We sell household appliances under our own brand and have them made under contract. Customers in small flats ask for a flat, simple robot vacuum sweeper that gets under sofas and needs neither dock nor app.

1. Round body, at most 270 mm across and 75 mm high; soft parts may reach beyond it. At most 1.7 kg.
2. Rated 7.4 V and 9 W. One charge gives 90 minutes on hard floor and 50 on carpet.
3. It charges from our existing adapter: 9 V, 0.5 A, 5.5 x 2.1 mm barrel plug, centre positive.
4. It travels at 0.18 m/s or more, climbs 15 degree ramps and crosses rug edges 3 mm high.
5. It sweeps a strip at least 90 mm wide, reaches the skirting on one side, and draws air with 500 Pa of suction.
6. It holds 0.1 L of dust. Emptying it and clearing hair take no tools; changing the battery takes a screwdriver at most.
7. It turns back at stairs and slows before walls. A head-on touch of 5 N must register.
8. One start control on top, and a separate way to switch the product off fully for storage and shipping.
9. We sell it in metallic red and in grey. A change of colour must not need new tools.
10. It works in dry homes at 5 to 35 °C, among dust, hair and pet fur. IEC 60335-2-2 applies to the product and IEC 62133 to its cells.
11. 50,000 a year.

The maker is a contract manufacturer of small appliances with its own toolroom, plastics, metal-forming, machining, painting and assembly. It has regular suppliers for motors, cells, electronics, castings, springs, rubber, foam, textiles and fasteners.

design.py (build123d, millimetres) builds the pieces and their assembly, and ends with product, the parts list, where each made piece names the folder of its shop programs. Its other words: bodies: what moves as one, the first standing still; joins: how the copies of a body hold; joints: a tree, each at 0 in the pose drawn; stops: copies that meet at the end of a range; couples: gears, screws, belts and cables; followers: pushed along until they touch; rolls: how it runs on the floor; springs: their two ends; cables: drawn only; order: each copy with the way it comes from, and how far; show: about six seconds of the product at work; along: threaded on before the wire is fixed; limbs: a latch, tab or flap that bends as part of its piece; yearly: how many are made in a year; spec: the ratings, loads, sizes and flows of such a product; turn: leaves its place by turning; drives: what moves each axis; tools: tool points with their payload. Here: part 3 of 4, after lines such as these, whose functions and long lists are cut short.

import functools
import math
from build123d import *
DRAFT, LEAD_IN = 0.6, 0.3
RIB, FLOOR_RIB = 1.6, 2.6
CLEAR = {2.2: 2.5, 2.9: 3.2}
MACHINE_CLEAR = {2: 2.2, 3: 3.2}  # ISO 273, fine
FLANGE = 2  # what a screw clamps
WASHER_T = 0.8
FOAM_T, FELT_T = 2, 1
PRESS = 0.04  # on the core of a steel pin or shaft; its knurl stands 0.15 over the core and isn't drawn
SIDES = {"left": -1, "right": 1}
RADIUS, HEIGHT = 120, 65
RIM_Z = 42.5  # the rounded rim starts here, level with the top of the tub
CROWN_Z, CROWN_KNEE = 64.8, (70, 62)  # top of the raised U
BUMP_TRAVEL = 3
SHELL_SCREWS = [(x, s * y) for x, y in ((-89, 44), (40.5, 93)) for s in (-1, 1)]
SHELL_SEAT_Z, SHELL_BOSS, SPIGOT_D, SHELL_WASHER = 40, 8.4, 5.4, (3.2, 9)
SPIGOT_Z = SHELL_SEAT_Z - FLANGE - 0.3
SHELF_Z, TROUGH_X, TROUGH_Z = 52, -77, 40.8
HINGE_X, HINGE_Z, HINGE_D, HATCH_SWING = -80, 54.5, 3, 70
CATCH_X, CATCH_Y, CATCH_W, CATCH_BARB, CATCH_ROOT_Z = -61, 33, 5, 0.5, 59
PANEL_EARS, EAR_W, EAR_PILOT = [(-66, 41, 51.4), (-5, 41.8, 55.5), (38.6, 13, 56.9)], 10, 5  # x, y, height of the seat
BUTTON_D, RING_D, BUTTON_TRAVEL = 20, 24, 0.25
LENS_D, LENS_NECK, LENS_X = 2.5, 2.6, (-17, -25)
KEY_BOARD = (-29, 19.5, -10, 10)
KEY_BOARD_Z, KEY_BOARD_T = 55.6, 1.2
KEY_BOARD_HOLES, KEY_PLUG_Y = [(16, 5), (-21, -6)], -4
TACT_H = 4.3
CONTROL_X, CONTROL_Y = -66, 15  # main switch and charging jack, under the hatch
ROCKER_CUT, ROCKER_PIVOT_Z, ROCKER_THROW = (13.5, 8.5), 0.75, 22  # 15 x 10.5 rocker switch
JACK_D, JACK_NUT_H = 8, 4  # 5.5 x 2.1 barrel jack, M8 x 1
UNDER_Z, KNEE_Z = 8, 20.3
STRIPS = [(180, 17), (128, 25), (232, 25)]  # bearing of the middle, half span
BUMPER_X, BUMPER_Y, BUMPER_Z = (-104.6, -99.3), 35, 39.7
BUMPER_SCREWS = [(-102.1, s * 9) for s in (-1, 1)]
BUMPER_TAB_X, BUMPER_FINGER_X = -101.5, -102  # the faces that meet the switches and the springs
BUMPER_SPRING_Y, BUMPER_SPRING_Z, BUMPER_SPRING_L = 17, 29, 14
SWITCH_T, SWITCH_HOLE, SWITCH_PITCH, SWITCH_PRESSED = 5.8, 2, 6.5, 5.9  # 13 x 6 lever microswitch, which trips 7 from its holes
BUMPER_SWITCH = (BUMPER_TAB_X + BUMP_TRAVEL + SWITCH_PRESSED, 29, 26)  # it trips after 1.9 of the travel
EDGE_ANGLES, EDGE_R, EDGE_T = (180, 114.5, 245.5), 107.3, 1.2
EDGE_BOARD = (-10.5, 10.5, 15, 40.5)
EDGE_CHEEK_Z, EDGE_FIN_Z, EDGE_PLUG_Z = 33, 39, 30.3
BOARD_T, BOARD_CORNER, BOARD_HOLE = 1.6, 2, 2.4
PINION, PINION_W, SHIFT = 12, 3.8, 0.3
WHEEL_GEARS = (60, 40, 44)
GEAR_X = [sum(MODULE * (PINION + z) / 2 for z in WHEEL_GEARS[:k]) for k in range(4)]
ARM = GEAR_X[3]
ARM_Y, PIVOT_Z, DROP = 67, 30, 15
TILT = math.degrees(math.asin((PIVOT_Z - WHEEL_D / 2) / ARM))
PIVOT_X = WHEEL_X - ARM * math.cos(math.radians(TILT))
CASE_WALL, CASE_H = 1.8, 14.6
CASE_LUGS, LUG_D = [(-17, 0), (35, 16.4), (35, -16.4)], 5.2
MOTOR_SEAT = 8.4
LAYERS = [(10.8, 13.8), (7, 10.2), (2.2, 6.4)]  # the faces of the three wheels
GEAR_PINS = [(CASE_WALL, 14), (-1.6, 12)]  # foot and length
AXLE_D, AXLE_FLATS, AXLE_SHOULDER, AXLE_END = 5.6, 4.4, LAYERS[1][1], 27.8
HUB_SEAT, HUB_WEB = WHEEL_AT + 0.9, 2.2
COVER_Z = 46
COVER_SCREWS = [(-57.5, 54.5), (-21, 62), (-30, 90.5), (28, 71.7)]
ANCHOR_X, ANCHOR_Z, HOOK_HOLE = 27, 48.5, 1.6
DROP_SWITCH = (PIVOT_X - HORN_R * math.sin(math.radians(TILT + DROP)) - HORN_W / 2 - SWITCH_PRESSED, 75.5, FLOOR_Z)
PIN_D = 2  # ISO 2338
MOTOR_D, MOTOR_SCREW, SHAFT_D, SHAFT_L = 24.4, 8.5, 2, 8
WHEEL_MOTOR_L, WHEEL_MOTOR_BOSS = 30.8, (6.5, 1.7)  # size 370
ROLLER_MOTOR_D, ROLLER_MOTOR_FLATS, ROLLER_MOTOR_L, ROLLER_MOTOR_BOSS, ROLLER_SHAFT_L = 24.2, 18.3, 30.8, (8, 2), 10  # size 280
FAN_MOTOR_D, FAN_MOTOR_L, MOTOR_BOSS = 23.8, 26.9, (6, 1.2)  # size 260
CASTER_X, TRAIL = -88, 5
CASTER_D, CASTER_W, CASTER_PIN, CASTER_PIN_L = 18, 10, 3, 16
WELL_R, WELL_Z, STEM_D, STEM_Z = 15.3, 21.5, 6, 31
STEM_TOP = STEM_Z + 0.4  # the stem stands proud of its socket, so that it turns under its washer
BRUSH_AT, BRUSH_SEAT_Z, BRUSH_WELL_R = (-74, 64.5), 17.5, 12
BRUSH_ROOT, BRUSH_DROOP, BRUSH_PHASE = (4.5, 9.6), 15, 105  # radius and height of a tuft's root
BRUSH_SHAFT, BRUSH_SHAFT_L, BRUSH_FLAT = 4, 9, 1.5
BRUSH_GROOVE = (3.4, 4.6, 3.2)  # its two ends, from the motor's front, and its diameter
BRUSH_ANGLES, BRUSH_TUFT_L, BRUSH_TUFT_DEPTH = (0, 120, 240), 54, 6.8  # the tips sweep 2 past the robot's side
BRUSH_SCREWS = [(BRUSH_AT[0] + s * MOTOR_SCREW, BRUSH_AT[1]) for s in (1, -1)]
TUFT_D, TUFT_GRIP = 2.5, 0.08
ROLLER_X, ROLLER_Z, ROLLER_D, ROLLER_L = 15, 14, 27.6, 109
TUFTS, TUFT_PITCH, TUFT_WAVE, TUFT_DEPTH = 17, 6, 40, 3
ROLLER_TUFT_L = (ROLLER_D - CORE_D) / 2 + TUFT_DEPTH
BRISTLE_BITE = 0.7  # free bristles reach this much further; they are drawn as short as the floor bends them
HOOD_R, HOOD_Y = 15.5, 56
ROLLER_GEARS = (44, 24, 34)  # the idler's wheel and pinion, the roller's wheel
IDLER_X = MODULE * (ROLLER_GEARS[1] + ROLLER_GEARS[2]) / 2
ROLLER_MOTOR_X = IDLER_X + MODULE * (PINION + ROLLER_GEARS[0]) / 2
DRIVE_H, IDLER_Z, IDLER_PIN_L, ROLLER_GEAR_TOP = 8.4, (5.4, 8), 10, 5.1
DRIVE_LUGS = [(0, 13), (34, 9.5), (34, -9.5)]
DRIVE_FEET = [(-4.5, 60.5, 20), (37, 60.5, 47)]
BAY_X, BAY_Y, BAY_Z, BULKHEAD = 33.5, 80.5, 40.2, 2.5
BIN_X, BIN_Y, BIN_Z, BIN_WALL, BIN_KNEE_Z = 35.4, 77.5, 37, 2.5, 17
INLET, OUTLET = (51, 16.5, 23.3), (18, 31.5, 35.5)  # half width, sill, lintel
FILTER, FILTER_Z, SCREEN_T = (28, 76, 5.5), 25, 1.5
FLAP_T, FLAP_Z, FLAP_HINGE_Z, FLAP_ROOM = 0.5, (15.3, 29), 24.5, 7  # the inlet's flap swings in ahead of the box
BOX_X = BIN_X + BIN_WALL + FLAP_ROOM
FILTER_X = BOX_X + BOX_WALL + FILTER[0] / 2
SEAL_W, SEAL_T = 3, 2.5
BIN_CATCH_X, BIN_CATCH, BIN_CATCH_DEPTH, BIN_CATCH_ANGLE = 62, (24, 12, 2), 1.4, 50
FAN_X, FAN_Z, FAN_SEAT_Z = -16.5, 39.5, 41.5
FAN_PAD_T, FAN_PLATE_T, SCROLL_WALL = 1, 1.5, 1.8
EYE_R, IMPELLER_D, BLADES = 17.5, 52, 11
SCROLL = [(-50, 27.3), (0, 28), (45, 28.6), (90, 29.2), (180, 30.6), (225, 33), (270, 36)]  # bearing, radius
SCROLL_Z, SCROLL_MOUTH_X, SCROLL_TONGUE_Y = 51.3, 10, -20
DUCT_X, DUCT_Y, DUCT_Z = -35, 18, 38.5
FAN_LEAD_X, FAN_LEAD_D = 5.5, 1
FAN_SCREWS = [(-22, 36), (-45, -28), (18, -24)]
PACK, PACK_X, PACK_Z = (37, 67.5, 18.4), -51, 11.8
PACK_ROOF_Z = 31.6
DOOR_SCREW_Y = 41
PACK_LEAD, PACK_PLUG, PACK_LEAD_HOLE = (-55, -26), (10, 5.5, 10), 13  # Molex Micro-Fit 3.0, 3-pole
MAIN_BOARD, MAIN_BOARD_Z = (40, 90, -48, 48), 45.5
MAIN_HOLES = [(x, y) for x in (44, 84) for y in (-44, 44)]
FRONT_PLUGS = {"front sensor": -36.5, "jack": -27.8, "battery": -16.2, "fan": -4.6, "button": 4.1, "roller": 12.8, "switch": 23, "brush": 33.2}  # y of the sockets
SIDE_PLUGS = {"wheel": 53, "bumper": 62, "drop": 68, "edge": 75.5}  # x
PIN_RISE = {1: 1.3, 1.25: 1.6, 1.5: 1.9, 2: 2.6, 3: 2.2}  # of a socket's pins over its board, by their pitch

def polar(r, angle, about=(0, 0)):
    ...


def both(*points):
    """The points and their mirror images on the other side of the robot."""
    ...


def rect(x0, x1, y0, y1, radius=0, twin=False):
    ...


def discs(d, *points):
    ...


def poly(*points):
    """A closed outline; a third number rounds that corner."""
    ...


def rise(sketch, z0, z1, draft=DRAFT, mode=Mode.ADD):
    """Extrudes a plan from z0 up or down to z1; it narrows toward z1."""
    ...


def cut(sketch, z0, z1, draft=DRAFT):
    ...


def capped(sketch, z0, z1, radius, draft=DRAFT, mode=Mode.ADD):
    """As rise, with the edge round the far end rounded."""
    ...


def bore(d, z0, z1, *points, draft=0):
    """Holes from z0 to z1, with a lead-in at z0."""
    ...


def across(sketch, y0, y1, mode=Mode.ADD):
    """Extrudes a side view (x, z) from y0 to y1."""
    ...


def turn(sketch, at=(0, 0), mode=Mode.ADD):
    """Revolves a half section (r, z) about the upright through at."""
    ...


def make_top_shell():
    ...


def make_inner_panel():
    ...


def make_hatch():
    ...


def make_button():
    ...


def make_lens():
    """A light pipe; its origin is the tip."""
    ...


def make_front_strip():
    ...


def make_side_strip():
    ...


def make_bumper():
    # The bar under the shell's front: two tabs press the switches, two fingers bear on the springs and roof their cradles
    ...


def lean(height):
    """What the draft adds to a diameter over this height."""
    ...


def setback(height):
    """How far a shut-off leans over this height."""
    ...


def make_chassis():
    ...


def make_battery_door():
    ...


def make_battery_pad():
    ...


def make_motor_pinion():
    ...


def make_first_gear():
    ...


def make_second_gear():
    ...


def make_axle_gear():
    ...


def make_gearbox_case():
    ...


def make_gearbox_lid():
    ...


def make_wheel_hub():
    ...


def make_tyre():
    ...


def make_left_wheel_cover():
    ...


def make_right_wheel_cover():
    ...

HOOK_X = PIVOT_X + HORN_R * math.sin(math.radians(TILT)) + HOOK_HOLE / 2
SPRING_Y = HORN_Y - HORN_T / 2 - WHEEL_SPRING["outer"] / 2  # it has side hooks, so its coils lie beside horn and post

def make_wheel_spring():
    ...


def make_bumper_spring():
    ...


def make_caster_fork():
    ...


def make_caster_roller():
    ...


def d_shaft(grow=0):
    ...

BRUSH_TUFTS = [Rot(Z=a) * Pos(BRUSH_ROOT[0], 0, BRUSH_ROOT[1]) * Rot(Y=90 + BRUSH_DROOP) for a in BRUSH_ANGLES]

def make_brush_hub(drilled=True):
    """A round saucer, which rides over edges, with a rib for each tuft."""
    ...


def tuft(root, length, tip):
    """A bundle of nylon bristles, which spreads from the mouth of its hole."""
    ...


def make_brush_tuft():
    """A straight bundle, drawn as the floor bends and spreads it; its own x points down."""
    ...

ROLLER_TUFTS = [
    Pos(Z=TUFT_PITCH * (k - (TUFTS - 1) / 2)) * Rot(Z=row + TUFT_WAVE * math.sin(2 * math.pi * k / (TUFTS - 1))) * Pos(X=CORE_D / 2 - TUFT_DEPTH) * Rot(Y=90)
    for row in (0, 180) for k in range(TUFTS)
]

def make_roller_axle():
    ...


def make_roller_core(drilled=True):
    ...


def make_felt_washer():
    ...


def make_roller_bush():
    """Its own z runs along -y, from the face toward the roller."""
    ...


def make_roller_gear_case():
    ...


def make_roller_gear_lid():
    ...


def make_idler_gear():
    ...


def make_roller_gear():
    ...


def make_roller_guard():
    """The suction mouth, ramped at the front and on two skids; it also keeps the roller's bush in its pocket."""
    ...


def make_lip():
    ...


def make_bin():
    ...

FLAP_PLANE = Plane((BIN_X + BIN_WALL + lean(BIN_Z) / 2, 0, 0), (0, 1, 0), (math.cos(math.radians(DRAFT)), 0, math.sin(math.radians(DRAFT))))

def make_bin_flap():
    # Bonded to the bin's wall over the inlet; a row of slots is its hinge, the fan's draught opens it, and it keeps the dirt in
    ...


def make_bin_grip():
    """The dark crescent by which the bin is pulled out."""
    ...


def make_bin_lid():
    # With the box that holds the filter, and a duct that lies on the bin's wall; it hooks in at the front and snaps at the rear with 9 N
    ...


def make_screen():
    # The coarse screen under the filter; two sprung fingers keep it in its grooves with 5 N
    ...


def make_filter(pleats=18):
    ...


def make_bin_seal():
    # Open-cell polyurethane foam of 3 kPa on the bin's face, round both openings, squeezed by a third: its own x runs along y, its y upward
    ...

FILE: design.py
# Fan

def scroll(grow=0):
    """The spiral round the impeller, and its mouth toward the rear."""
    centre = (FAN_X, 0)
    points = [polar(r + grow, a, centre) for a, r in SCROLL]
    with BuildSketch() as s:
        with BuildLine():
            for k in range(0, len(points) - 1, 2):
                ThreePointArc(*points[k:k + 3])
            Line(points[-1], points[0])
        make_face()
        add(rect(FAN_X, SCROLL_MOUTH_X + (0 if grow else 2), points[-1][1], SCROLL_TONGUE_Y + grow))
        if grow:  # the crotch behind the tongue
            fillet(s.vertices().sort_by_distance((*points[0], 0))[0], 1.2)
    return s.sketch


def fan_ears():
    with BuildSketch() as s:
        for x, y in FAN_SCREWS:
            with Locations(Location((x, y), math.degrees(math.atan2(-y, FAN_X - x)))):
                with Locations((7, 0)):
                    SlotCenterToCenter(14, 7)
    return s.sketch


def make_fan_base():
    top, pad = FAN_Z + FLANGE, FAN_SEAT_Z + FAN_PAD_T
    with BuildPart() as base:
        rise(scroll(SCROLL_WALL), FAN_Z, top, 0)
        rise(fan_ears(), FAN_Z, top, 0)
        rise(rect(0, BAY_X - BULKHEAD - 0.3, -DUCT_Y - 2.6, DUCT_Y + 2.6), FAN_Z, top, 0)
        rise(rect(BAY_X - BULKHEAD - 0.4, BAY_X + 0.3, -DUCT_Y + 0.15, DUCT_Y - 0.15), top, OUTLET[2] + 0.3)  # lintel of the bin's outlet
        cut(discs(2 * EYE_R, (FAN_X, 0)), FAN_Z, top, 0)
        rise(discs(MOTOR_D + 2.8, (FAN_X, 0)), pad, pad + FAN_PLATE_T, 0)  # the motor hangs from this plate
        for a in (45, 135, 225, 315):
            rise(Pos(FAN_X, 0) * Rot(Z=a) * rect(MOTOR_D / 2 + 0.4, EYE_R + 0.8, -1, 1), FAN_Z, pad + FAN_PLATE_T)
        cut(discs(MOTOR_BOSS[0] + 0.1, (FAN_X, 0)), pad, pad + FAN_PLATE_T, 0)
        cut(discs(MACHINE_CLEAR[2], *both((FAN_X, MOTOR_SCREW))), pad, pad + FAN_PLATE_T, 0)
        cut(discs(CLEAR[2.2], *FAN_SCREWS), FAN_Z, top, 0)
    return base.part


def past_mouth():
    """The room beyond the scroll's mouth, which leans back."""
    foot = FAN_Z + FLANGE
    with BuildPart() as room:
        side = poly((SCROLL_MOUTH_X, foot), (BAY_X, foot), (BAY_X, HEIGHT), (SCROLL_MOUTH_X - setback(HEIGHT - foot), HEIGHT))
        across(side, -RADIUS, SCROLL_TONGUE_Y + 3)
    return room.part


def make_scroll():
    foot = FAN_Z + FLANGE
    with BuildPart() as shell:
        capped(scroll(SCROLL_WALL), foot, SCROLL_Z + SCROLL_WALL, SCROLL_WALL / 2)
        add(past_mouth(), mode=Mode.SUBTRACT)
        rise(fan_ears(), foot, foot + FLANGE, 0)
        capped(scroll(), foot, SCROLL_Z, SCROLL_WALL / 2, mode=Mode.SUBTRACT)
        cut(discs(CLEAR[2.2], *FAN_SCREWS), foot, foot + FLANGE, 0)
    return shell.part


def make_impeller():
    r, back = IMPELLER_D / 2, SCROLL_Z - 2.3
    with BuildSketch() as blade:  # swept back; the fan turns anticlockwise from above
        SlotArc(Edge.make_three_point_arc(polar(EYE_R + 2, 0), polar(r - 3.3, -11), polar(r - 0.9, -25)), 1.5)
    with BuildPart() as impeller:
        turn(poly((0, FAN_SEAT_Z + 3), (2.6, FAN_SEAT_Z + 3), (2.8, back, 1.5), (r, back), (r, back + 1.5), (0, back + 1.5)))
        for k in range(BLADES):
            rise(Rot(Z=360 * k / BLADES) * blade.sketch, back, FAN_Z + 2.8, 1.5)
        bore(SHAFT_D - PRESS, FAN_SEAT_Z + 3, FAN_SEAT_Z + SHAFT_L)
    return impeller.part


def make_fan_pad():
    with BuildPart() as pad:
        rise(discs(MOTOR_D + 0.4), 0, FAN_PAD_T, 0)
        cut(discs(MOTOR_BOSS[0] + 0.5), 0, FAN_PAD_T, 0)
        cut(discs(3, (0, MOTOR_SCREW - 0.6), (0, 0.6 - MOTOR_SCREW)), 0, FAN_PAD_T, 0)
    return pad.part


def make_duct_seal():
    end = BAY_X - BULKHEAD + 0.3
    with BuildPart() as seal:
        half = [(DUCT_X - 2.7, DUCT_Y + 2.6, 3), (end, DUCT_Y + 2.6), (end, DUCT_Y - 0.5), (DUCT_X + 0.5, DUCT_Y - 0.5, 1)]
        rise(poly(*half, *[(x, -y, *corner) for x, y, *corner in half[::-1]]), 0, 1.5, 0)
    return seal.part


# Circuit boards

def board(outline, holes, thickness):
    x0, x1, y0, y1 = outline
    with BuildPart() as plate:
        rise(rect(x0, x1, y0, y1, BOARD_CORNER), 0, thickness, 0)
        if holes:
            cut(discs(BOARD_HOLE, *holes), 0, thickness, 0)
    return plate.part


def make_main_board():
    return board(MAIN_BOARD, MAIN_HOLES, BOARD_T)


def make_button_board():
    return board(KEY_BOARD, KEY_BOARD_HOLES, KEY_BOARD_T)


def make_edge_board():
    return board(EDGE_BOARD, [], EDGE_T)


# Bought parts

def can(d, length, flats=None, boss=MOTOR_BOSS, screw=2):
    """A brushed motor, its front on z = 0; its screws and terminals lie on y."""
    with BuildPart() as motor:
        turn(poly((0, 0), (d / 2, 0, 0.9), (d / 2, 2.5 - length), (d / 2 - 0.5, 2.5 - length), (d / 2 - 0.5, -length), (3, -length), (3, -length - 1.2), (0, -length - 1.2)))
        if flats:
            rise(rect(-flats / 2, flats / 2, -d, d), -length - 2, 1, 0, Mode.INTERSECT)
        rise(discs(boss[0]), 0, boss[1], 0)
        rise(rect(-1.2, 1.2, 7.8, 8.2, twin=True), -length, -length - 2.5, 0)
        cut(discs(screw, (0, MOTOR_SCREW), (0, -MOTOR_SCREW)), 0, -3.5, 0)
        cut(discs(SHAFT_D + 0.04), boss[1], -length - 2, 0)
    return motor.part


def make_wheel_motor():
    rear = -WHEEL_MOTOR_L - 1.6
    with BuildPart() as motor:
        add(can(MOTOR_D, WHEEL_MOTOR_L, boss=WHEEL_MOTOR_BOSS, screw=3))
        rise(discs(MOTOR_D - 1), rear, rear - 1, 0)  # encoder board, Hall sensor and socket
        rise(rect(-9, -7, -2, 2), rear - 1, rear - 4, 0)
        rise(rect(7, 10.5, -4.5, 4.5), rear - 1, rear - 4.2, 0)
        cut(discs(3), rear, rear - 1, 0)
    return motor.part


def motor_shaft(length, magnet=False, end=SHAFT_L):
    with BuildPart() as shaft:
        turn(poly((0, -length - 1), (SHAFT_D / 2, -length - 1), (SHAFT_D / 2, end - 0.2), (SHAFT_D / 2 - 0.2, end), (0, end)))
        if magnet:
            rise(discs(SHAFT_D), -length, -length - 4, 0)
            rise(discs(12), -length - 3.2, -length - 5.6, 0)
    return shaft.part


def make_brush_motor():
    """A 25 mm spur gear motor, its front on z = 0."""
    with BuildPart() as motor:
        add(can(MOTOR_D, 12.3).moved(Pos(Z=-17)))
        turn(poly((0, 2), (3.5, 2), (3.5, 0), (12.5, 0, 0.5), (12.5, -17), (10, -17), (10, -21), (0, -21)))
        cut(discs(3, (MOTOR_SCREW, 0), (-MOTOR_SCREW, 0)), 0, -4, 0)
        cut(discs(BRUSH_SHAFT + 0.06), 2, -5, 0)
    return motor.part


def make_brush_shaft():
    with BuildPart() as shaft:
        rise(discs(BRUSH_SHAFT), -4.9, 2.6, 0)
        rise(d_shaft(), 2.6, BRUSH_SHAFT_L, 0)
        z0, z1, d = BRUSH_GROOVE
        turn(poly((d / 2, z0), (3, z0), (3, z1), (d / 2, z1)), mode=Mode.SUBTRACT)
    return shaft.part


def make_battery():
    """Two 18650 cells and their protection board, in a sleeve."""
    w, l, h = PACK
    with BuildPart() as pack:
        with BuildSketch(Plane.XZ):
            with Locations((0, h / 2)):
                SlotOverall(w, h)
        extrude(amount=l / 2, both=True)
        fillet(pack.edges().filter_by(lambda e: abs(abs(e.center().Y) - l / 2) < 0.01), 1)
        with Locations((PACK_LEAD[0] - PACK_X, PACK_LEAD[1], h)):
            Box(*PACK_PLUG, align=(Align.CENTER, Align.CENTER, Align.MIN))
    return pack.part


LEVER_AT, LEVER_LIFT = (-5.4, 5.3, SWITCH_T / 2), 12.5


def make_microswitch():
    with BuildPart() as case:
        rise(rect(-6.4, 6.4, -1.5, 5, 0.4), 0, SWITCH_T, 0)
        cut(discs(SWITCH_HOLE, (-SWITCH_PITCH / 2, 0), (SWITCH_PITCH / 2, 0)), 0, SWITCH_T, 0)
        with Locations((-1.5, 3.6, SWITCH_T / 2)):
            Box(2.5, 2.8, 1.7, mode=Mode.SUBTRACT)
        with Locations(LEVER_AT):
            Cylinder(0.65, 3.4, mode=Mode.SUBTRACT)
        with Locations(*[(x, -3.25, SWITCH_T / 2) for x in (-5.08, 0, 5.08)]):
            Box(0.5, 3.5, 1.2)
    return case.part


def make_switch_lever():
    with BuildPart() as lever:
        with Locations(Location(LEVER_AT, (0, 0, LEVER_LIFT))):
            Cylinder(0.6, 3.2)
            with Locations((5.4, 0, 0)):
                Box(10.8, 0.3, 3.2)
        with Locations(Location((-1.5, 5.05, SWITCH_T / 2), (90, 0, 0))):
            Cylinder(0.8, 2.1)
    return lever.part


def make_main_switch():
    l, w = ROCKER_CUT
    with BuildPart() as housing:
        rise(rect(-7.5, 7.5, -5.25, 5.25, 1), 0, 1.5, 0)
        rise(rect(0.15 - l / 2, l / 2 - 0.15, 0.15 - w / 2, w / 2 - 0.15), 0, -10.5, 0)
        for side in (-1, 1):  # snap wedges
            across(poly((side * (l / 2 - 0.2), -1.6), (side * (l / 2 + 0.55), -2.4), (side * (l / 2 - 0.2), -6.8)), -1.9, 1.9)
        cut(rect(-5.6, 5.6, -3.4, 3.4), -4, 2, 0)
        across(discs(1.3, (0, ROCKER_PIVOT_Z)), -3.85, 3.85, Mode.SUBTRACT)
        for x in (0, 5):
            rise(rect(x - 0.4, x + 0.4, -1.4, 1.4), -10.5, -16.5, 0)
    return housing.part


def make_rocker():
    with BuildPart() as rocker:
        with BuildSketch() as side:
            Circle(5.45)
            add(poly((0, 1.05), (5.5, 2.1), (5.5, -2), (-5.5, -2), (-5.5, 2.1)), mode=Mode.INTERSECT)
        across(Pos(0, ROCKER_PIVOT_Z) * Rot(Z=ROCKER_THROW / 2) * side.sketch, -3.25, 3.25)
        across(discs(1.2, (0, ROCKER_PIVOT_Z)), -3.8, 3.8)
    return rocker.part


def make_jack():
    with BuildPart() as jack:
        turn(poly((0, -13), (3.25, -13), (3.25, -8), (JACK_D / 2, -8), (JACK_D / 2, 0), (5, 0), (5, 2, 0.5), (2.85, 2), (2.85, -7), (1, -7), (1, 0.5), (0, 0.5)))
    return jack.part


def make_jack_nut():
    with BuildPart() as nut:
        with BuildSketch():
            RegularPolygon(6.5, 6, major_radius=False, rotation=30)
            Circle(JACK_D / 2, mode=Mode.SUBTRACT)
        extrude(amount=JACK_NUT_H)
    return nut.part


def make_tact_switch():
    with BuildPart() as body:
        rise(rect(-3, 3, -3, 3), 0, 3.5, 0)
        rise(rect(-4.5, 4.5, 1.9, 2.6, twin=True), 0, 0.3, 0)
        cut(discs(3.7), 3.5, 2.2, 0)
    return body.part


def make_tact_plunger():
    with BuildPart() as plunger:
        rise(discs(3.5), 2.7, TACT_H, 0)
    return plunger.part


def screw(d, length, head, height, point):
    """A pan head screw with a cross recess."""
    with BuildPart() as pan:
        turn(poly((0, -length), (point[0] / 2, -length), (d / 2, point[1] - length), (d / 2, 0), (head / 2, 0), (head / 2, height, 0.4 * height), (0, height)))
        for a in (0, 90):
            cut(Rot(Z=a) * rect(-head / 4, head / 4, -d / 10, d / 10), height, height / 2.5, 0)
    return pan.part


def dowel(d, length):
    with BuildPart() as pin:
        Cylinder(d / 2, length, align=(Align.CENTER, Align.CENTER, Align.MIN))
        chamfer(pin.edges().filter_by(GeomType.CIRCLE), d / 10)
    return pin.part


def washer(hole, d, thickness):
    with BuildPart() as ring:
        rise(discs(d), 0, thickness, 0)
        cut(discs(hole), 0, thickness, 0)
    return ring.part


# Where things stand

FLIP = Rot(X=180)
UP, DOWN = [0, 0, 1], [0, 0, -1]
ARMS = {n: Location(Plane((PIVOT_X, s * ARM_Y, PIVOT_Z), (math.cos(math.radians(TILT)), 0, -math.sin(math.radians(TILT))), (0, s, 0))) for n, s in SIDES.items()}
ROLLER = Location(Plane((ROLLER_X, 0, ROLLER_Z), UP, (0, 1, 0)))
DRIVE = ROLLER * Pos(Z=HOOD_Y)
ROLLER_MOTOR = DRIVE * Pos(ROLLER_MOTOR_X, 0)
BRUSH = Pos(*BRUSH_AT) * Rot(Z=BRUSH_PHASE)
BRUSH_MOTOR = Pos(*BRUSH_AT, BRUSH_SEAT_Z) * FLIP
FAN = Pos(FAN_X, 0, FAN_SEAT_Z)
CASTER_AXLE = Pos(CASTER_X + TRAIL, 0, CASTER_D / 2) * Rot(X=90)
MAIN_SWITCH = Pos(CONTROL_X, CONTROL_Y, SHELF_Z) * Rot(Z=90)
TACT = Pos(Z=KEY_BOARD_Z + KEY_BOARD_T)
EDGES = [Rot(Z=a) * Location(Plane.YZ.offset(EDGE_R)) for a in EDGE_ANGLES]
SWITCHES = {  # each lies flat on two pins, the tip of its lever outward
    f"{name} {job} switch": Pos(x, s * y, z) * Rot(Z=-90 * facing) * (Pos(Z=SWITCH_T) * Rot(Y=180) if facing * s > 0 else Pos())
    for job, (x, y, z), facing in (("drop", DROP_SWITCH, 1), ("bumper", BUMPER_SWITCH, -1)) for name, s in SIDES.items()
}


def on_arms(*places):
    return [arm * Pos(*p) for arm in ARMS.values() for p in places]


def seated(points, z=None, flip=False):
    return [Pos(p[0], p[1], p[2] if z is None else z) * (FLIP if flip else Pos()) for p in points]


SCREWS = {  # piece: {job: places}; a screw goes in along its own -z
    "Screw 2.9x9.5": {
        "wheel cover": seated(both(*COVER_SCREWS), COVER_Z + FLANGE),
        "shell": seated(SHELL_SCREWS, SPIGOT_Z - WASHER_T, True),
    },
    "Screw 2.2x6.5": {
        **{f"{n} gearbox": [arm * Pos(*p, CASE_H + CASE_WALL) for p in CASE_LUGS] for n, arm in ARMS.items()},
        **{f"{n} wheel": [arm * Pos(ARM, 0, AXLE_END + HUB_WEB)] for n, arm in ARMS.items()},
        "roller lid": [DRIVE * Pos(*p, DRIVE_H + RIB) for p in DRIVE_LUGS],
        "roller drive": seated([(x, y, z + FLANGE) for x, y, z in DRIVE_FEET]),
        "caster": seated([(CASTER_X, 0)], STEM_TOP + WASHER_T),
        "main board": seated(MAIN_HOLES, MAIN_BOARD_Z + BOARD_T),
        "button board": seated(KEY_BOARD_HOLES, KEY_BOARD_Z, True),
        "panel": seated(both(*[(x, y, z - FLANGE) for x, y, z in PANEL_EARS]), flip=True),
        "door": seated(both((PACK_X, DOOR_SCREW_Y)), UNDER_Z + FLANGE, True),
    },
    "Screw 2.2x9.5": {"fan": seated(FAN_SCREWS, FAN_Z + 2 * FLANGE), "bumper": seated(BUMPER_SCREWS, BUMPER_Z, True)},
    # The machine screws are bought with a locking patch; the tapping screws hold by the threads that they form
    "Screw M2x4": {"roller motor": [ROLLER_MOTOR * Pos(*p) for p in both((0, MOTOR_SCREW, RIB))]},
    "Screw M2x5": {
        "fan motor": [FAN * Pos(*p) for p in both((0, MOTOR_SCREW, FAN_PAD_T + FAN_PLATE_T))],
    },
    "Screw M3x5": {
        **{f"{n} motor": [arm * Pos(*p) for p in both((0, MOTOR_SCREW, MOTOR_SEAT + FLANGE))] for n, arm in ARMS.items()},
        "brush motor": seated(BRUSH_SCREWS, BRUSH_SEAT_Z - FLANGE, True),
    },
}


def screwed(piece, shape):
    return [place * shape for places in SCREWS[piece].values() for place in places]


def screws(job):
    """The names of the screws that do this job."""
    for piece, jobs in SCREWS.items():
        if names := [f"{piece}-{k}" for k, j in enumerate((j for j, places in jobs.items() for _ in places), 1) if j == job]:
            return names


def copies(places, shape):
    return [place * shape for place in places]


if __name__ == "__main__":
    lens = make_lens()
    assembly = Compound(children=[
        make_chassis(),  # Chassis-1
        make_top_shell(),  # Top shell-1
        make_inner_panel(),  # Inner panel-1
        make_hatch(),  # Hatch-1
        make_button(),  # Button-1
        Pos(LENS_X[0], 0, CROWN_Z - 0.15) * lens,  # Green lens-1
        Pos(LENS_X[1], 0, CROWN_Z - 0.35) * lens,  # White lens-1
        Pos(Z=KEY_BOARD_Z) * make_button_board(),  # Button board-1
        TACT * make_tact_switch(),  # Tact switch-1
        TACT * make_tact_plunger(),  # Tact plunger-1
        MAIN_SWITCH * make_main_switch(),  # Main switch-1
        MAIN_SWITCH * make_rocker(),  # Rocker-1
        Pos(CONTROL_X, -CONTROL_Y, SHELF_Z) * make_jack(),  # Charging jack-1
        Pos(CONTROL_X, -CONTROL_Y, SHELF_Z - FLANGE - JACK_NUT_H) * make_jack_nut(),  # Jack nut-1
        make_bumper(),  # Bumper-1
        Rot(Z=STRIPS[0][0]) * make_front_strip(),  # Front strip-1
        *copies([Rot(Z=a) for a, _ in STRIPS[1:]], make_side_strip()),  # Side strip
        *copies([Pos(*p) * Rot(Y=90) for p in both((BUMPER_FINGER_X, BUMPER_SPRING_Y, BUMPER_SPRING_Z))], make_bumper_spring()),  # Bumper spring
        *copies(SWITCHES.values(), make_microswitch()),  # Microswitch
        *copies(SWITCHES.values(), make_switch_lever()),  # Switch lever
        *copies(EDGES, make_edge_board()),  # Edge board
        Pos(Z=MAIN_BOARD_Z) * make_main_board(),  # Main board-1
        *copies(ARMS.values(), make_gearbox_case()),  # Gearbox case
        *copies(ARMS.values(), make_gearbox_lid()),  # Gearbox lid
        *copies(on_arms((0, 0, MOTOR_SEAT)), make_wheel_motor()),  # Wheel motor
        *copies(on_arms((0, 0, MOTOR_SEAT)), motor_shaft(WHEEL_MOTOR_L, True)),  # Wheel motor shaft
        *copies([*on_arms((0, 0, LAYERS[0][0] - 0.3)), ROLLER_MOTOR * Pos(Z=IDLER_Z[1] - PINION_W)], make_motor_pinion()),  # Motor pinion
        *copies(on_arms((GEAR_X[1], 0, 0)), make_first_gear()),  # First gear
        *copies(on_arms((GEAR_X[2], 0, 0)), make_second_gear()),  # Second gear
        *copies(on_arms((ARM, 0, 0)), make_axle_gear()),  # Axle gear
        *copies(on_arms((GEAR_X[1], 0, GEAR_PINS[0][0])), dowel(PIN_D, GEAR_PINS[0][1])),  # First gear pin
        *copies(on_arms((GEAR_X[2], 0, GEAR_PINS[1][0])), dowel(PIN_D, GEAR_PINS[1][1])),  # Second gear pin
        *copies(on_arms((ARM, 0, 0)), make_wheel_hub()),  # Wheel hub
        *copies(on_arms((ARM, 0, 0)), make_tyre()),  # Tyre
        make_left_wheel_cover(),  # Left wheel cover-1
        make_right_wheel_cover(),  # Right wheel cover-1

        *copies([Pos(*p) * Rot(Y=90) for p in both((HOOK_X, SPRING_Y, ANCHOR_Z))], make_wheel_spring()),  # Wheel spring
        Pos(CASTER_X, 0) * make_caster_fork(),  # Caster fork-1
        CASTER_AXLE * make_caster_roller(),  # Caster roller-1
        CASTER_AXLE * Pos(Z=-CASTER_PIN_L / 2) * dowel(CASTER_PIN, CASTER_PIN_L),  # Caster pin-1
        Pos(CASTER_X, 0, STEM_TOP) * washer(2.7, 8, WASHER_T),  # Washer-1
        *copies(seated(SHELL_SCREWS, SPIGOT_Z - WASHER_T), washer(*SHELL_WASHER, WASHER_T)),  # Shell washer
        BRUSH_MOTOR * make_brush_motor(),  # Brush motor-1
        BRUSH * Pos(Z=BRUSH_SEAT_Z) * FLIP * make_brush_shaft(),  # Brush shaft-1
        BRUSH * make_brush_hub(),  # Brush hub-1
        *copies([BRUSH * p for p in BRUSH_TUFTS], make_brush_tuft()),  # Brush tuft
        ROLLER * make_roller_core(),  # Roller core-1
        ROLLER * make_roller_axle(),  # Roller axle-1
        *copies([ROLLER * p for p in ROLLER_TUFTS], tuft(TUFT_DEPTH, ROLLER_TUFT_L, 4.2)),  # Roller tuft
        *copies([ROLLER * Pos(Z=z) for z in (-ROLLER_L / 2 - FELT_T, ROLLER_L / 2)], make_felt_washer()),  # Felt washer
        Pos(ROLLER_X, -ROLLER_L / 2 - FELT_T - 0.1, ROLLER_Z) * Rot(X=90) * make_roller_bush(),  # Roller bush-1
        make_roller_guard(),  # Roller guard-1
        make_lip(),  # Lip-1
        DRIVE * make_roller_gear_case(),  # Roller gear case-1
        DRIVE * make_roller_gear_lid(),  # Roller gear lid-1
        DRIVE * make_roller_gear(),  # Roller gear-1
        DRIVE * Pos(IDLER_X, 0) * make_idler_gear(),  # Idler gear-1
        DRIVE * Pos(IDLER_X, 0) * dowel(PIN_D, IDLER_PIN_L),  # Idler pin-1
        ROLLER_MOTOR * can(ROLLER_MOTOR_D, ROLLER_MOTOR_L, ROLLER_MOTOR_FLATS, ROLLER_MOTOR_BOSS),  # Roller motor-1
        ROLLER_MOTOR * motor_shaft(ROLLER_MOTOR_L, end=ROLLER_SHAFT_L),  # Roller motor shaft-1
        make_fan_base(),  # Fan base-1
        make_scroll(),  # Scroll-1
        Pos(FAN_X, 0) * make_impeller(),  # Impeller-1
        FAN * can(FAN_MOTOR_D, FAN_MOTOR_L),  # Fan motor-1
        FAN * motor_shaft(FAN_MOTOR_L),  # Fan motor shaft-1
        FAN * make_fan_pad(),  # Fan pad-1
        Pos(Z=DUCT_Z) * make_duct_seal(),  # Duct seal-1
        Pos(BIN_X - lean(BIN_Z) / 2 - SEAL_T, 0) * Rot(Y=DRAFT) * Location(Plane.YZ) * make_bin_seal(),  # Bin seal-1
        make_bin(),  # Bin-1
        make_bin_flap(),  # Bin flap-1
        make_bin_grip(),  # Bin grip-1
        make_bin_lid(),  # Bin lid-1
        Pos(FILTER_X, 0, FILTER_Z) * make_filter(),  # Filter-1
        make_screen(),  # Screen-1
        Pos(PACK_X, 0, PACK_Z) * make_battery(),  # Battery-1
        Pos(PACK_X, 0, PACK_ROOF_Z - FOAM_T) * make_battery_pad(),  # Battery pad-1
        make_battery_door(),  # Battery door-1
        *screwed("Screw 2.9x9.5", screw(2.9, 9.5, 5.5, 2.4, (0.6, 2.3))),  # Screw 2.9x9.5
        *screwed("Screw 2.2x6.5", screw(2.2, 6.5, 4.2, 1.8, (0.4, 1.8))),  # Screw 2.2x6.5
        *screwed("Screw 2.2x9.5", screw(2.2, 9.5, 4.2, 1.8, (0.4, 1.8))),  # Screw 2.2x9.5
        *screwed("Screw M2x4", screw(2, 4, 4, 1.6, (1.5, 0.25))),  # Screw M2x4
        *screwed("Screw M2x5", screw(2, 5, 4, 1.6, (1.5, 0.25))),  # Screw M2x5
        *screwed("Screw M3x5", screw(3, 5, 5.6, 2.4, (2.3, 0.35))),  # Screw M3x5
    ])


# The product

RED, GREY, BLACK, PALE, NATURAL = "#c22a33 paint", "#5c5a58 plastic", "black plastic", "#d2cfc6 plastic", "white plastic"
POM = "acetal (POM)"
# The body is ABS; what encloses cells and fan is its flame-retardant blend with PC. The gears that carry an output's torque are die-cast.
MADE = {
    "Chassis": ("PC-ABS V0", GREY), "Top shell": ("ABS", RED), "Inner panel": ("ABS", RED), "Hatch": ("ABS", RED), "Button": ("ABS", "#e2e3e1 paint"),
    "Bumper": ("ABS", BLACK), "Front strip": ("PC", PALE), "Side strip": ("PC", PALE),
    "Main board": ("FR4", "green"), "Button board": ("FR4", "green"), "Edge board": ("FR4", "green"),
    "Gearbox case": (POM, BLACK), "Gearbox lid": (POM, BLACK), "Left wheel cover": (POM, BLACK), "Right wheel cover": (POM, BLACK),
    "Motor pinion": (POM, NATURAL), "First gear": ("PA6", NATURAL), "Second gear": (POM, NATURAL), "Axle gear": ("zinc", "zinc"),
    "Wheel hub": ("ABS", GREY), "Tyre": ("rubber NR", "black rubber"), "Wheel spring": ("spring steel", "steel"), "Bumper spring": ("spring steel", "steel"),
    "Caster fork": (POM, BLACK), "Caster roller": ("PA6", NATURAL), "Brush hub": ("PA6", BLACK),
    "Roller core": ("ABS", GREY), "Roller axle": ("stainless steel 304", "stainless steel"), "Felt washer": ("felt", "grey felt"), "Roller bush": (POM, NATURAL),
    "Roller guard": ("ABS", GREY), "Lip": ("rubber NR", "black rubber"), "Roller gear case": ("PA6", BLACK), "Roller gear lid": ("PA6", BLACK),
    "Roller gear": ("zinc", "zinc"), "Idler gear": ("PA6", NATURAL),
    "Fan base": ("PC-ABS V0", BLACK), "Scroll": ("PC-ABS V0", BLACK), "Impeller": ("PA6", NATURAL), "Fan pad": ("rubber NR", "black rubber"),
    "Duct seal": ("foam", "black foam"), "Bin seal": ("foam", "black foam"), "Battery pad": ("foam", "black foam"),
    "Bin": ("PC", "#353433 plastic"), "Bin grip": ("PC", "#47454b plastic"), "Bin lid": ("PC", "clear"), "Bin flap": ("rubber NR", "black rubber"),
    "Screen": ("ABS", NATURAL), "Battery door": ("PC-ABS V0", GREY),
}


def unit(name, fixed, moving, **more):
    """A bought unit as its fixed and its moving piece, each (piece, material, finish, grams)."""
    pieces = {piece: {"bought": name, "material": material, "finish": finish, "grams": grams} for piece, material, finish, grams in (fixed, moving)}
    pieces[fixed[0]].update(more)
    return pieces


def tapped(d, holes, mouth, depth):
    return [{"male": False, "d": d, "pitch": {2: 0.4, 3: 0.5}[d], "from": [x, y, mouth], "to": [x, y, mouth - depth]} for x, y in holes]


def motor(piece, shaft, name, grams, d=2, holes=both((0, MOTOR_SCREW)), depth=3.5):
    return unit(name, (piece, "steel", "zinc steel", grams), (shaft, "steel", "steel", 1), threads=tapped(d, holes, 0, depth))


def knurled_pin(d, length):
    grams = round(0.00785 * math.pi / 4 * d * d * length, 2)
    return {"bought": f"hardened steel pin {d} x {length}, knurled at one end", "material": "steel", "finish": "steel", "grams": grams}


def named(piece, count, first=1):
    return [f"{piece}-{k}" for k in range(first, first + count)]


def point(place, *local):
    return [round(v, 3) for v in (place * Pos(*local)).position] if local else [round(v, 3) for v in place.position]


def way(place, sign=1):
    """The direction of a place's own z."""
    return [round(sign * v, 4) for v in place.z_axis.direction]


def hinge(name, on, at, axis, **more):
    return {"name": name, "type": "hinge", "on": on, "moves": name, "at": at, "axis": axis, **more}


def slide(name, on, at, axis, travel, **more):
    return {"name": name, "type": "slide", "on": on, "moves": name, "at": at, "axis": axis, "range": [0, travel], **more}


def mesh(follows, drive, driven_teeth, driving_teeth, *between):
    return {"follows": follows, "drive": drive, "ratio": -driving_teeth / driven_teeth, "between": list(between)}


def put(names, source=UP, travel=70):
    return {"put": [names] if isinstance(names, str) else names, "from": source, "travel": travel}


def group(name, first, *steps):
    return {"group": name, "steps": [{"put": [first]}, *steps]}


def wire(d, colour, points, first):
    """A core through these points; it starts on the body named first."""
    legs = [(b - a).normalized() for a, b in zip(points, points[1:])]
    ways = [legs[0], *[a + b for a, b in zip(legs, legs[1:])], legs[-1]]
    through = [["frame", [round(v, 2) for v in p], [round(v, 3) for v in w.normalized()]] for p, w in zip(points, ways)]
    through[0][0] = through[1][0] = first
    return {"d": d, "finish": f"{colour} plastic", "through": through}


def harness(d, colours, tails, run, socket, first="frame", twist=0):
    """Each core comes from its terminal by its tail, runs in the bundle, which may twist on its way, and ends on its pin of the main board."""
    count, run, (mouth, outward, pitch) = len(colours.split()), [Vector(p) for p in run], socket
    cores = []
    for k, (colour, tail) in enumerate(zip(colours.split(), tails)):
        bundle = []
        for before, p, after in zip([Vector(tail[-1]), *run], run, [*run[1:], mouth]):
            u, v = polar(d / 2 / math.sin(math.pi / count), 180 + 360 * k / count + twist * (1 - len(bundle) / len(run)))
            along = (after - before).normalized()
            side = along.cross(Vector(UP)).normalized()
            bundle.append(p + side * u + side.cross(along) * v)
        pin = mouth + Vector(UP).cross(outward) * pitch * (k - (count - 1) / 2)
        cores.append(wire(d, colour, [*map(Vector, tail), *bundle, pin + outward * 5, pin], first))
    return cores


def front_socket(job, pitch):
    return Vector(MAIN_BOARD[0] + 1, FRONT_PLUGS[job], MAIN_BOARD_Z + BOARD_T + PIN_RISE[pitch]), Vector(-1, 0, 0), pitch


def side_socket(job, side, pitch):
    return Vector(SIDE_PLUGS[job], side * (MAIN_BOARD[3] - 1), MAIN_BOARD_Z + BOARD_T + PIN_RISE[pitch]), Vector(0, side, 0), pitch


def edge_tails(place):
    return [[point(place, x - 1.5, EDGE_PLUG_Z, z) for z in (-3.5, -6)] for x in range(4)]


PAIR, FOUR = "red black", "red black yellow white"

bodies, joints, couples, stops, followers, springs, joins, drives, cables, wheel_steps = {"frame": []}, [], [], [], [], [], [], [], [], []
WHEEL_RATIO = math.prod(z / PINION for z in WHEEL_GEARS)
ROLLER_RATIO = ROLLER_GEARS[0] / PINION * ROLLER_GEARS[2] / ROLLER_GEARS[1]

for k, (n, s) in enumerate(SIDES.items(), 1):
    arm, out, inward, axle = ARMS[n], [0, s, 0], [0, -s, 0], [0, -1, 0]
    case, cover = f"Gearbox case-{k}", f"{n.capitalize()} wheel cover-1"
    bodies |= {
        f"{n} arm": [case, f"Gearbox lid-{k}", f"Wheel motor-{k}", f"First gear pin-{k}", f"Second gear pin-{k}", *screws(f"{n} gearbox"), *screws(f"{n} motor")],
        f"{n} wheel": [f"Axle gear-{k}", f"Wheel hub-{k}", f"Tyre-{k}", *screws(f"{n} wheel")],
        f"{n} second gear": [f"Second gear-{k}"], f"{n} first gear": [f"First gear-{k}"], f"{n} rotor": [f"Wheel motor shaft-{k}", f"Motor pinion-{k}"],
    }
    joints += [
        hinge(f"{n} arm", "frame", point(arm), [0, 1, 0], range=[0, DROP], lifted=True),
        *[hinge(f"{n} {name}", f"{n} arm", point(arm, x, 0, CASE_H / 2), axle) for name, x in zip(("rotor", "first gear", "second gear", "wheel"), GEAR_X)],
    ]
    couples += [
        mesh(f"{n} second gear", f"{n} wheel", PINION, WHEEL_GEARS[2], f"Second gear-{k}", f"Axle gear-{k}"),
        mesh(f"{n} first gear", f"{n} second gear", PINION, WHEEL_GEARS[1], f"First gear-{k}", f"Second gear-{k}"),
        mesh(f"{n} rotor", f"{n} first gear", PINION, WHEEL_GEARS[0], f"Motor pinion-{k}", f"First gear-{k}"),
    ]
    stops += [{"joint": f"{n} arm", "at": at, "between": [case, cover]} for at in (0, DROP)]
    springs += [
        {"copy": f"Wheel spring-{k}", "from": [f"{n} arm", [HOOK_X, s * SPRING_Y, ANCHOR_Z]], "to": ["frame", [ANCHOR_X, s * SPRING_Y, ANCHOR_Z]]},
        {"copy": f"Bumper spring-{k}", "from": ["bumper", [BUMPER_FINGER_X, s * BUMPER_SPRING_Y, BUMPER_SPRING_Z]],
         "to": ["frame", [BUMPER_FINGER_X + BUMPER_SPRING_L, s * BUMPER_SPRING_Y, BUMPER_SPRING_Z]]},
    ]
    joins += [[f"Motor pinion-{k}", f"Wheel motor shaft-{k}", "press"], [f"Tyre-{k}", f"Wheel hub-{k}", "press"]]  # the tyre is stretched on
    joins += [[f"{stage} gear pin-{k}", case, "press"] for stage in ("First", "Second")]
    # 1.8 mN m at 4,750 rpm, through three stages of 90 % each; the driver's current limit sets the peak
    drives.append({"joint": f"{n} wheel", "by": [f"Wheel motor-{k}", f"Wheel motor shaft-{k}"],
                   "rated": round(0.0018 * WHEEL_RATIO * 0.9 ** 3, 2), "peak": 0.2, "speed": round(4750 * 6 / WHEEL_RATIO)})
    wheel_steps += [
        group(f"{n} tyre", f"Wheel hub-{k}", put(f"Tyre-{k}", out)),
        group(f"{n} module", case, put([f"Wheel motor-{k}", f"Wheel motor shaft-{k}"], inward), put(screws(f"{n} motor"), out), put([f"First gear pin-{k}", f"Second gear pin-{k}"], out),
              *[put(f"{piece}-{k}", out) for piece in ("Motor pinion", "Axle gear", "Second gear", "First gear", "Gearbox lid")],
              put(screws(f"{n} gearbox"), out), put(f"@{n} tyre", out), put(screws(f"{n} wheel"), out)),
        put(f"@{n} module"), put(cover),
    ]
    side = lambda *points: [(x, s * y, z) for x, y, z in points]
    # Both motors are the same part, and both leads are wired pin for pin: motor, motor, ground, 5 V, pulses
    encoder = [[point(arm, x, 1.25 * (2 - j), MOTOR_SEAT - WHEEL_MOTOR_L - 4.2) for x in (10.5, 13)] for j in range(5)]
    lugs = lambda job: [[point(SWITCHES[f"{n} {job} switch"], x, y, SWITCH_T / 2) for y in (-4.5, -7)] for x in (-5.08, 0)]
    cables += [
        *harness(0.9, "red black grey orange blue", encoder,
                 side((-19, 43, 35), (-11, 47.5, 45), (-3, 47.5, 52.3), (4, 47.5, 53.1), (28, 47.5, 53.1), (42, 55, 50.5), (50, 58, 49)), side_socket("wheel", s, 1.25), f"{n} arm",
                 twist=-180 if n == "left" else 0),
        *harness(0.8, "yellow black", lugs("bumper"),
                 side((-79, 31, 33), (-68, 35, 39), (-50, 49, 44.5), (-18, 52, 47), (3, 52, 53), (28, 52, 53), (42, 60, 50), (58, 61, 48.5)), side_socket("bumper", s, 1)),
        *harness(0.8, "blue black", [[lug, (lug[0] - 0.4, lug[1], lug[2] + 5)] for lug, _ in lugs("drop")],
                 side((-62, 79, 25), (-63.5, 80, 42), (-62.8, 78.5, 48), (-58, 75, 49.6), (-45, 66, 49.8), (-24, 56.5, 50), (3, 57, 52.8), (28, 57, 52.8), (41, 64.5, 51.5), (63, 64, 47.5)), side_socket("drop", s, 1)),
        *harness(0.8, FOUR, edge_tails(EDGES[(3 - s) // 2]),
                 side((-38, 92.5, 33.5), (-33, 98, 35.3), (-30.5, 104.5, 35.3), (-25, 107.5, 35), (12, 107.5, 35), (33, 106.8, 35), (44, 102.3, 35), (54, 96, 38), (60, 85, 46), (71, 64, 47), (74, 57, 48)),
                 side_socket("edge", s, 1)),
    ]

for k, (name, place) in enumerate(SWITCHES.items(), 1):
    bodies[name] = [f"Switch lever-{k}"]
    joints.append(hinge(name, "frame", point(place, *LEVER_AT), way(place, -1), range=[0, 10.5]))
    followers.append({"joint": name, "between": [f"Switch lever-{k}", f"Gearbox case-{k}" if "drop" in name else "Bumper-1"], "toward": -1})
    joins.append([f"Microswitch-{k}", "Chassis-1", "glue"])

roller_tufts, brush_tufts = named("Roller tuft", len(ROLLER_TUFTS)), named("Brush tuft", len(BRUSH_TUFTS))
strips, shell_washers = ["Front strip-1", *named("Side strip", 2)], named("Shell washer", len(SHELL_SCREWS))
bodies |= {
    "caster": ["Caster fork-1", "Caster pin-1", "Washer-1", *screws("caster")], "caster roller": ["Caster roller-1"],
    "side brush": ["Brush shaft-1", "Brush hub-1", *brush_tufts],
    "roller": ["Roller core-1", "Roller axle-1", "Roller gear-1", *named("Felt washer", 2), *roller_tufts],
    "roller idler": ["Idler gear-1"], "roller rotor": ["Roller motor shaft-1", "Motor pinion-3"],
    "fan": ["Fan motor shaft-1", "Impeller-1"],
    "bumper": ["Top shell-1", "Bumper-1", *strips, "Inner panel-1", "Green lens-1", "White lens-1", "Button board-1", "Tact switch-1", "Main switch-1", "Charging jack-1", "Jack nut-1",
               *shell_washers, *screws("shell"), *screws("bumper"), *screws("panel"), *screws("button board")],
    "hatch": ["Hatch-1"], "button": ["Button-1", "Tact plunger-1"], "main switch": ["Rocker-1"],
    "bin": ["Bin-1", "Bin grip-1", "Bin lid-1", "Bin flap-1", "Bin seal-1", "Filter-1", "Screen-1"],
}
joints += [
    hinge("caster", "frame", [CASTER_X, 0, WELL_Z], UP), hinge("caster roller", "caster", point(CASTER_AXLE), [0, -1, 0]),
    hinge("side brush", "frame", point(BRUSH_MOTOR), UP), hinge("fan", "frame", point(FAN), UP),
    *[hinge(name, "frame", point(DRIVE, x, 0, 4), [0, -1, 0]) for name, x in (("roller", 0), ("roller idler", IDLER_X), ("roller rotor", ROLLER_MOTOR_X))],
    slide("bumper", "frame", [SHELL_SCREWS[0][0], 0, SHELL_SEAT_Z], [1, 0, 0], BUMP_TRAVEL),
    hinge("hatch", "bumper", [HINGE_X, 0, HINGE_Z], [0, -1, 0], range=[0, HATCH_SWING], holds_by="hand"),
    slide("button", "bumper", [0, 0, HEIGHT], DOWN, BUTTON_TRAVEL, holds_by=["Tact plunger-1", "Tact switch-1"]),  # the switch's dome springs it back
    hinge("main switch", "bumper", point(MAIN_SWITCH, 0, 0, ROCKER_PIVOT_Z), [-1, 0, 0], range=[0, ROCKER_THROW], holds_by=["Rocker-1", "Main switch-1"]),
    slide("bin", "frame", [BIN_X, 0, BIN_Z], [1, 0, 0], 90, comes_out=True, holds_by=["Chassis-1", "Bin lid-1"]),
]
couples += [
    mesh("roller idler", "roller", ROLLER_GEARS[1], ROLLER_GEARS[2], "Idler gear-1", "Roller gear-1"),
    mesh("roller rotor", "roller idler", PINION, ROLLER_GEARS[0], "Motor pinion-3", "Idler gear-1"),
]
stops += [
    *[{"joint": "bumper", "at": at, "between": ["Top shell-1", "Chassis-1"]} for at in (0, BUMP_TRAVEL)],
    *[{"joint": "hatch", "at": at, "between": ["Hatch-1", "Inner panel-1"]} for at in (0, HATCH_SWING)],
]
followers += [
    *[{"joint": f"{n} hatch catch", "between": [f"{n} hatch catch", "Inner panel-1"], "toward": -1} for n in SIDES],
    {"joint": "bin catch", "between": ["bin catch", "Bin lid-1"], "toward": -1},
]
drives += [
    {"joint": "roller", "by": ["Roller motor-1", "Roller motor shaft-1"], "rated": round(0.0023 * ROLLER_RATIO * 0.9 ** 2, 4), "peak": 0.04, "speed": round(5400 * 6 / ROLLER_RATIO)},
    {"joint": "side brush", "by": ["Brush motor-1", "Brush shaft-1"], "rated": 0.02, "peak": 0.08, "speed": 160 * 6},
    {"joint": "fan", "by": ["Fan motor-1", "Fan motor shaft-1"], "rated": 0.002, "peak": 0.004, "speed": 12000 * 6},  # it is started on a ramp
]
joins += [
    *[[lens, "Inner panel-1", "glue"] for lens in ("Green lens-1", "White lens-1")],
    *[[strip, "Top shell-1", "glue"] for strip in strips], *[[edge, "Chassis-1", "glue"] for edge in named("Edge board", len(EDGES))],
    # A tuft is folded round an anchor wire, whose ends bite into the wall of its hole
    *[[t, "Roller core-1", "press"] for t in roller_tufts], *[[t, "Brush hub-1", "press"] for t in brush_tufts],
    *[[w, "Roller core-1", "glue"] for w in named("Felt washer", 2)],
    *[[soft, "Chassis-1", "glue"] for soft in ("Duct seal-1", "Battery pad-1")],
    ["Tact switch-1", "Button board-1", "solder"], ["Main switch-1", "Inner panel-1", "snap"],
    ["Caster pin-1", "Caster fork-1", "press"], ["Brush hub-1", "Brush shaft-1", "snap"],
    ["Roller core-1", "Roller axle-1", "overmould"], ["Lip-1", "Roller guard-1", "glue"], ["Roller guard-1", "Chassis-1", "snap"],
    ["Idler pin-1", "Roller gear case-1", "press"],
    ["Motor pinion-3", "Roller motor shaft-1", "press"], ["Impeller-1", "Fan motor shaft-1", "press"],
    *[[piece, "Bin-1", "glue"] for piece in ("Bin grip-1", "Bin flap-1", "Bin seal-1")], ["Bin lid-1", "Bin-1", "snap"], ["Screen-1", "Bin lid-1", "snap"],
]

# Rails: the pack gives 7.4 V through a 4 A fuse, 5 A plugs and the main switch, 3.6 A with every drive at its peak; U2 makes 5 V, 0.05 A, of it.
# On a hard floor the fan takes 0.33 A (at nine tenths of its speed), roller 0.17, side brush 0.06, each wheel 0.08 and the logic 0.05:
# 0.77 A, or 1.5 h from nine tenths of the pack. On carpet it is 1.2 A (9 W) and an hour.
# The adapter's 9 V, 0.5 A, come by the jack's lead (J2) past a resettable fuse and a clamp diode; U5 raises them to 9.6 V for the charger U4,
# which reaches the pack through Q4 and by its own lead (J1), ahead of the switch (J3). Only the adapter's voltage turns Q4 on.
# The jack's plug (J2, JST ZH, 1 A) and the button's (J7, Molex Pico-Clasp) are each the only one of their series; plugs that are alike are wired alike.
# Wheel motors: double bridge U3, limited to 0.45 A each, by J9 and J10, which also carry 5 V and the encoders' pulses.
# Fan (0.45 A rated), roller (0.3 A) and side brush (0.1 A): Q1, Q2 and Q3, by J4, J5 and J6, over one shunt. The controller cuts them
# when it reads 1.1 A for 0.2 s, and a PTC in each of these motors backs it up.
# The drives are started one after the other. None has a brake.
# Inputs of the controller U1: bumper switches J11, J12; drop switches J13, J14; edge boards J8, J15, J16; button and lights J7.
# The wall sensors slow the robot to 80 mm/s, from which it stops within the bumper's last millimetre; a drop switch counts after 0.5 s, so a sill doesn't halt it.
# The button halts the drives, and the main switch cuts them.
# The pack's lead has a loop of slack, so that its plug comes out through the bay; the button's has one for lifting the shell.
pack_tails = [[(PACK_LEAD[0] + dx, PACK_LEAD[1], PACK_Z + PACK[2] + PACK_PLUG[2] + z) for z in (0, 2)] for dx in (3, 0, -3)]
jack_tails = [[(CONTROL_X + dx, -CONTROL_Y, SHELF_Z - 13), (CONTROL_X + dx, -CONTROL_Y - 3, 36.8)] for dx in (2, -2)]
switch_tails = [[point(MAIN_SWITCH, x, y, -15.5), point(MAIN_SWITCH, x + 2, 2.5 * y, -15.5)] for x, y in ((0, -1.4), (5, -1.4))]
brush_tails = [[point(BRUSH_MOTOR, 0, y, -31), point(BRUSH_MOTOR, 5, y + 1, -31)] for y in (-8, 8)]
roller_tails = [[point(ROLLER_MOTOR, 0, y, -ROLLER_MOTOR_L - 2), point(ROLLER_MOTOR, 2, y + 3, -ROLLER_MOTOR_L - 3)] for y in (-8, 8)]
fan_tails = [[point(FAN, x, y, -FAN_MOTOR_L - 1.5), point(FAN, 4 * x, min(y - 4, 0), -FAN_MOTOR_L - 1.5), point(FAN, 4 * x, -15.5, 0.5 - FAN_MOTOR_L)] for x, y in ((0.3, -8), (1.2, 8))]
key_tails = [[(KEY_BOARD[1] + x, KEY_PLUG_Y - 1.5 + y, KEY_BOARD_Z + KEY_BOARD_T + PIN_RISE[1]) for x in (-1, 2)] for y in range(4)]
cables += [
    *harness(1.5, "red black white", pack_tails,
             [(-58, -32, 45.5), (-68, -44, 45), (-77, -54, 43), (-76, -63, 41.5), (-68, -59, 42), (-60, -46.5, 47), (-45, -41, 47.5), (-15, -41.3, 46), (12, -41, 48), (26, -24, 49.5)], front_socket("battery", 3)),
    *harness(1, PAIR, jack_tails, [(-66, -28, 38), (-50, -43, 44.5), (-15, -44.8, 48), (14, -44.5, 50.5), (28, -32, 50)], front_socket("jack", 1.5), "bumper"),
    *harness(1.5, "red red", switch_tails, [(-58, 29, 39), (-45, 33, 47.5), (-15, 32.5, 52), (5, 29, 55), (24, 24, 54.8)], front_socket("switch", 3), "bumper"),
    *harness(1, PAIR, brush_tails, [(-62, 49, 49), (-42, 39, 48.5), (-15, 36.5, 50), (5, 33.5, 53.2), (25, 33, 53.4)], front_socket("brush", 2)),
    *harness(0.8, FOUR, edge_tails(EDGES[0]),
             [(-97, -4, 32.5), (-91, -11, 35.5), (-80, -24, 36.5), (-73, -33, 37.4), (-66, -41, 41), (-48, -47, 43.5), (-15, -47.5, 45), (16, -47, 46), (29, -40, 48)], front_socket("front sensor", 1)),
    *harness(1.2, PAIR, roller_tails, [(28, 15, 47.5)], front_socket("roller", 2)),
    *harness(FAN_LEAD_D, PAIR, fan_tails,
             [(-11, -15.3, 22), (-5, -12, 31), (2, -9.5, 36.5), *[(FAN_LEAD_X, y, DUCT_Z - FAN_LEAD_D / 2) for y in (-13, -17, -22, -25)], (13, -30, 38), (25, -27, 42), (29, -13, 47)], front_socket("fan", 2)),
    *harness(0.8, FOUR, key_tails, [(27, -10, 57.5), (21, -17, 57.5), (0, -18, 57.5), (-6, -23, 57.3), (0, -28, 57), (20, -25, 55), (28, -14, 52), (30, -2, 50)], front_socket("button", 1), "bumper", twist=-180),
]

brush_motor = motor("Brush motor", "Brush shaft", "spur gear motor 25 mm, 45:1, 7.4 V, 160 rpm, 0.02 N m, grooved D shaft, with PTC protector",
                    62, 3, [(-MOTOR_SCREW, 0), (MOTOR_SCREW, 0)], 4)
tongue_root = BIN_CATCH_X - BIN_CATCH[0] + 0.5

product = {
    "name": "Slim round robot vacuum",
    "yearly": 50000,
    "pieces": {
        **{name: {"folder": name.lower().replace(" ", "_"), "material": material, "finish": finish} for name, (material, finish) in MADE.items()},
        "Green lens": {"folder": "lens", "material": "PC", "finish": "green plastic"},
        "White lens": {"folder": "lens", "material": "PC", "finish": "white plastic"},
        **motor("Wheel motor", "Wheel motor shaft", "brushed DC motor 370, 7.4 V, 5600 rpm, 1.8 mN m, knurled shaft, with Hall encoder", 54, 3),
        **motor("Roller motor", "Roller motor shaft", "brushed DC motor 280, 7.4 V, 6500 rpm, 2.3 mN m, tapped front, knurled shaft, with PTC protector", 41),
        **motor("Fan motor", "Fan motor shaft", "brushed DC motor 260, 7.4 V 3.5 W, 14000 rpm, 2 mN m, tapped front, knurled shaft, with PTC protector", 29),
        **brush_motor,
        **unit("lever limit switch KW10, 12.8 x 5.8, 1 A, solder lugs", ("Microswitch", "pbt", BLACK, 0.5), ("Switch lever", "stainless steel 301", "stainless steel", 0.1)),
        **unit("rectangular rocker switch 15 x 10.5, cut-out 13.5 x 8.5, 1-pole, 6 A 125 V", ("Main switch", "pa66", BLACK, 1.4), ("Rocker", "pa66", BLACK, 0.5)),
        **unit("tactile switch 6 x 6 x 4.3, surface mount, 1.6 N", ("Tact switch", "pa6", BLACK, 0.25), ("Tact plunger", "pom", GREY, 0.03)),
        "Charging jack": {"bought": "JACK 5.5x2.1"}, "Jack nut": {"bought": "ISO4035 M8x1"},
        "Battery": {"bought": "lithium-ion battery pack 2S 18650, 7.4 V 1300 mAh, with protection board and thermistor", "material": "lithium cell", "finish": "blue plastic", "grams": 92},
        "Filter": {"bought": "pleated fine filter in a frame, 76 x 28 x 5.5", "material": "paper", "finish": "white paper", "grams": 4},
        "Roller tuft": {"bought": f"tuft of nylon bristles {TUFT_D} x {ROLLER_TUFT_L + BRISTLE_BITE:.1f}, with its anchor wire", "material": "PA6", "finish": "black plastic", "grams": 0.05},
        "Brush tuft": {"bought": f"tuft of nylon bristles {TUFT_D} x {BRUSH_TUFT_L}, with its anchor wire", "material": "PA6", "finish": "black plastic", "grams": 0.25},
        "First gear pin": {"bought": "ISO2338 2x14"},  # shut in at both ends
        "Second gear pin": knurled_pin(PIN_D, GEAR_PINS[1][1]), "Idler pin": knurled_pin(PIN_D, IDLER_PIN_L), "Caster pin": knurled_pin(CASTER_PIN, CASTER_PIN_L),
        "Washer": {"bought": "large washer DIN9021 M2.5, 8 x 0.8, zinc steel", "material": "steel", "finish": "zinc steel", "grams": 0.3},
        "Shell washer": {"bought": "large washer DIN9021 M3, 9 x 0.8, zinc steel", "material": "steel", "finish": "zinc steel", "grams": 0.35},
        **{piece: {"bought": piece.replace("Screw M", "ISO7045 M").replace("Screw", "TAPPING")} for piece in SCREWS},
    },
    "bodies": bodies, "joins": joins, "joints": joints, "stops": stops, "couples": couples, "followers": followers, "springs": springs, "drives": drives, "cables": cables,
    "limbs": [
        *[{"name": f"{n} hatch catch", "of": "Hatch-1", "box": [[CATCH_X - 3, s * CATCH_Y - 2, SHELF_Z - 5], [CATCH_X + 3, s * CATCH_Y + 2, CATCH_ROOT_Z - 1]],
           "at": [CATCH_X, s * (CATCH_Y - 0.7), CATCH_ROOT_Z - 1], "axis": [-s, 0, 0], "range": [0, 3.5]} for n, s in SIDES.items()],
        {"name": "bin catch", "of": "Chassis-1", "box": [[tongue_root, -BIN_CATCH[1] / 2 - 0.5, BIN_Z], [BIN_CATCH_X + 5.5, BIN_CATCH[1] / 2 + 0.5, RIM_Z]],
         "at": [tongue_root, 0, BAY_Z + BIN_CATCH[2] / 2], "axis": [0, -1, 0], "range": [0, 5]},
        {"name": "inlet flap", "of": "Bin flap-1", "box": [[BIN_X, -HOOD_Y, FLAP_Z[0] - 1], [BOX_X, HOOD_Y, FLAP_HINGE_Z]],
         "at": point(Location(FLAP_PLANE), 0, FLAP_HINGE_Z, FLAP_T / 2), "axis": [0, -1, 0], "range": [0, 60]},
    ],
    "tools": [{"on": "Bin-1", "at": [FILTER_X + 10, 0, BIN_KNEE_Z], "payload_kg": 0.05}],  # a bin full of dust: 0.12 L, up to the screen
    "rolls": {"along": [-1, 0, 0], "wheels": [["left wheel", "Tyre-1"], ["right wheel", "Tyre-2"], ["caster roller", "Caster roller-1"]]},
    "order": [
        {"put": ["Chassis-1"]},
        group("caster", "Caster fork-1", put("Caster roller-1", DOWN), put("Caster pin-1", [0, 1, 0])),
        put("@caster", DOWN), put("Washer-1"), put(screws("caster")),
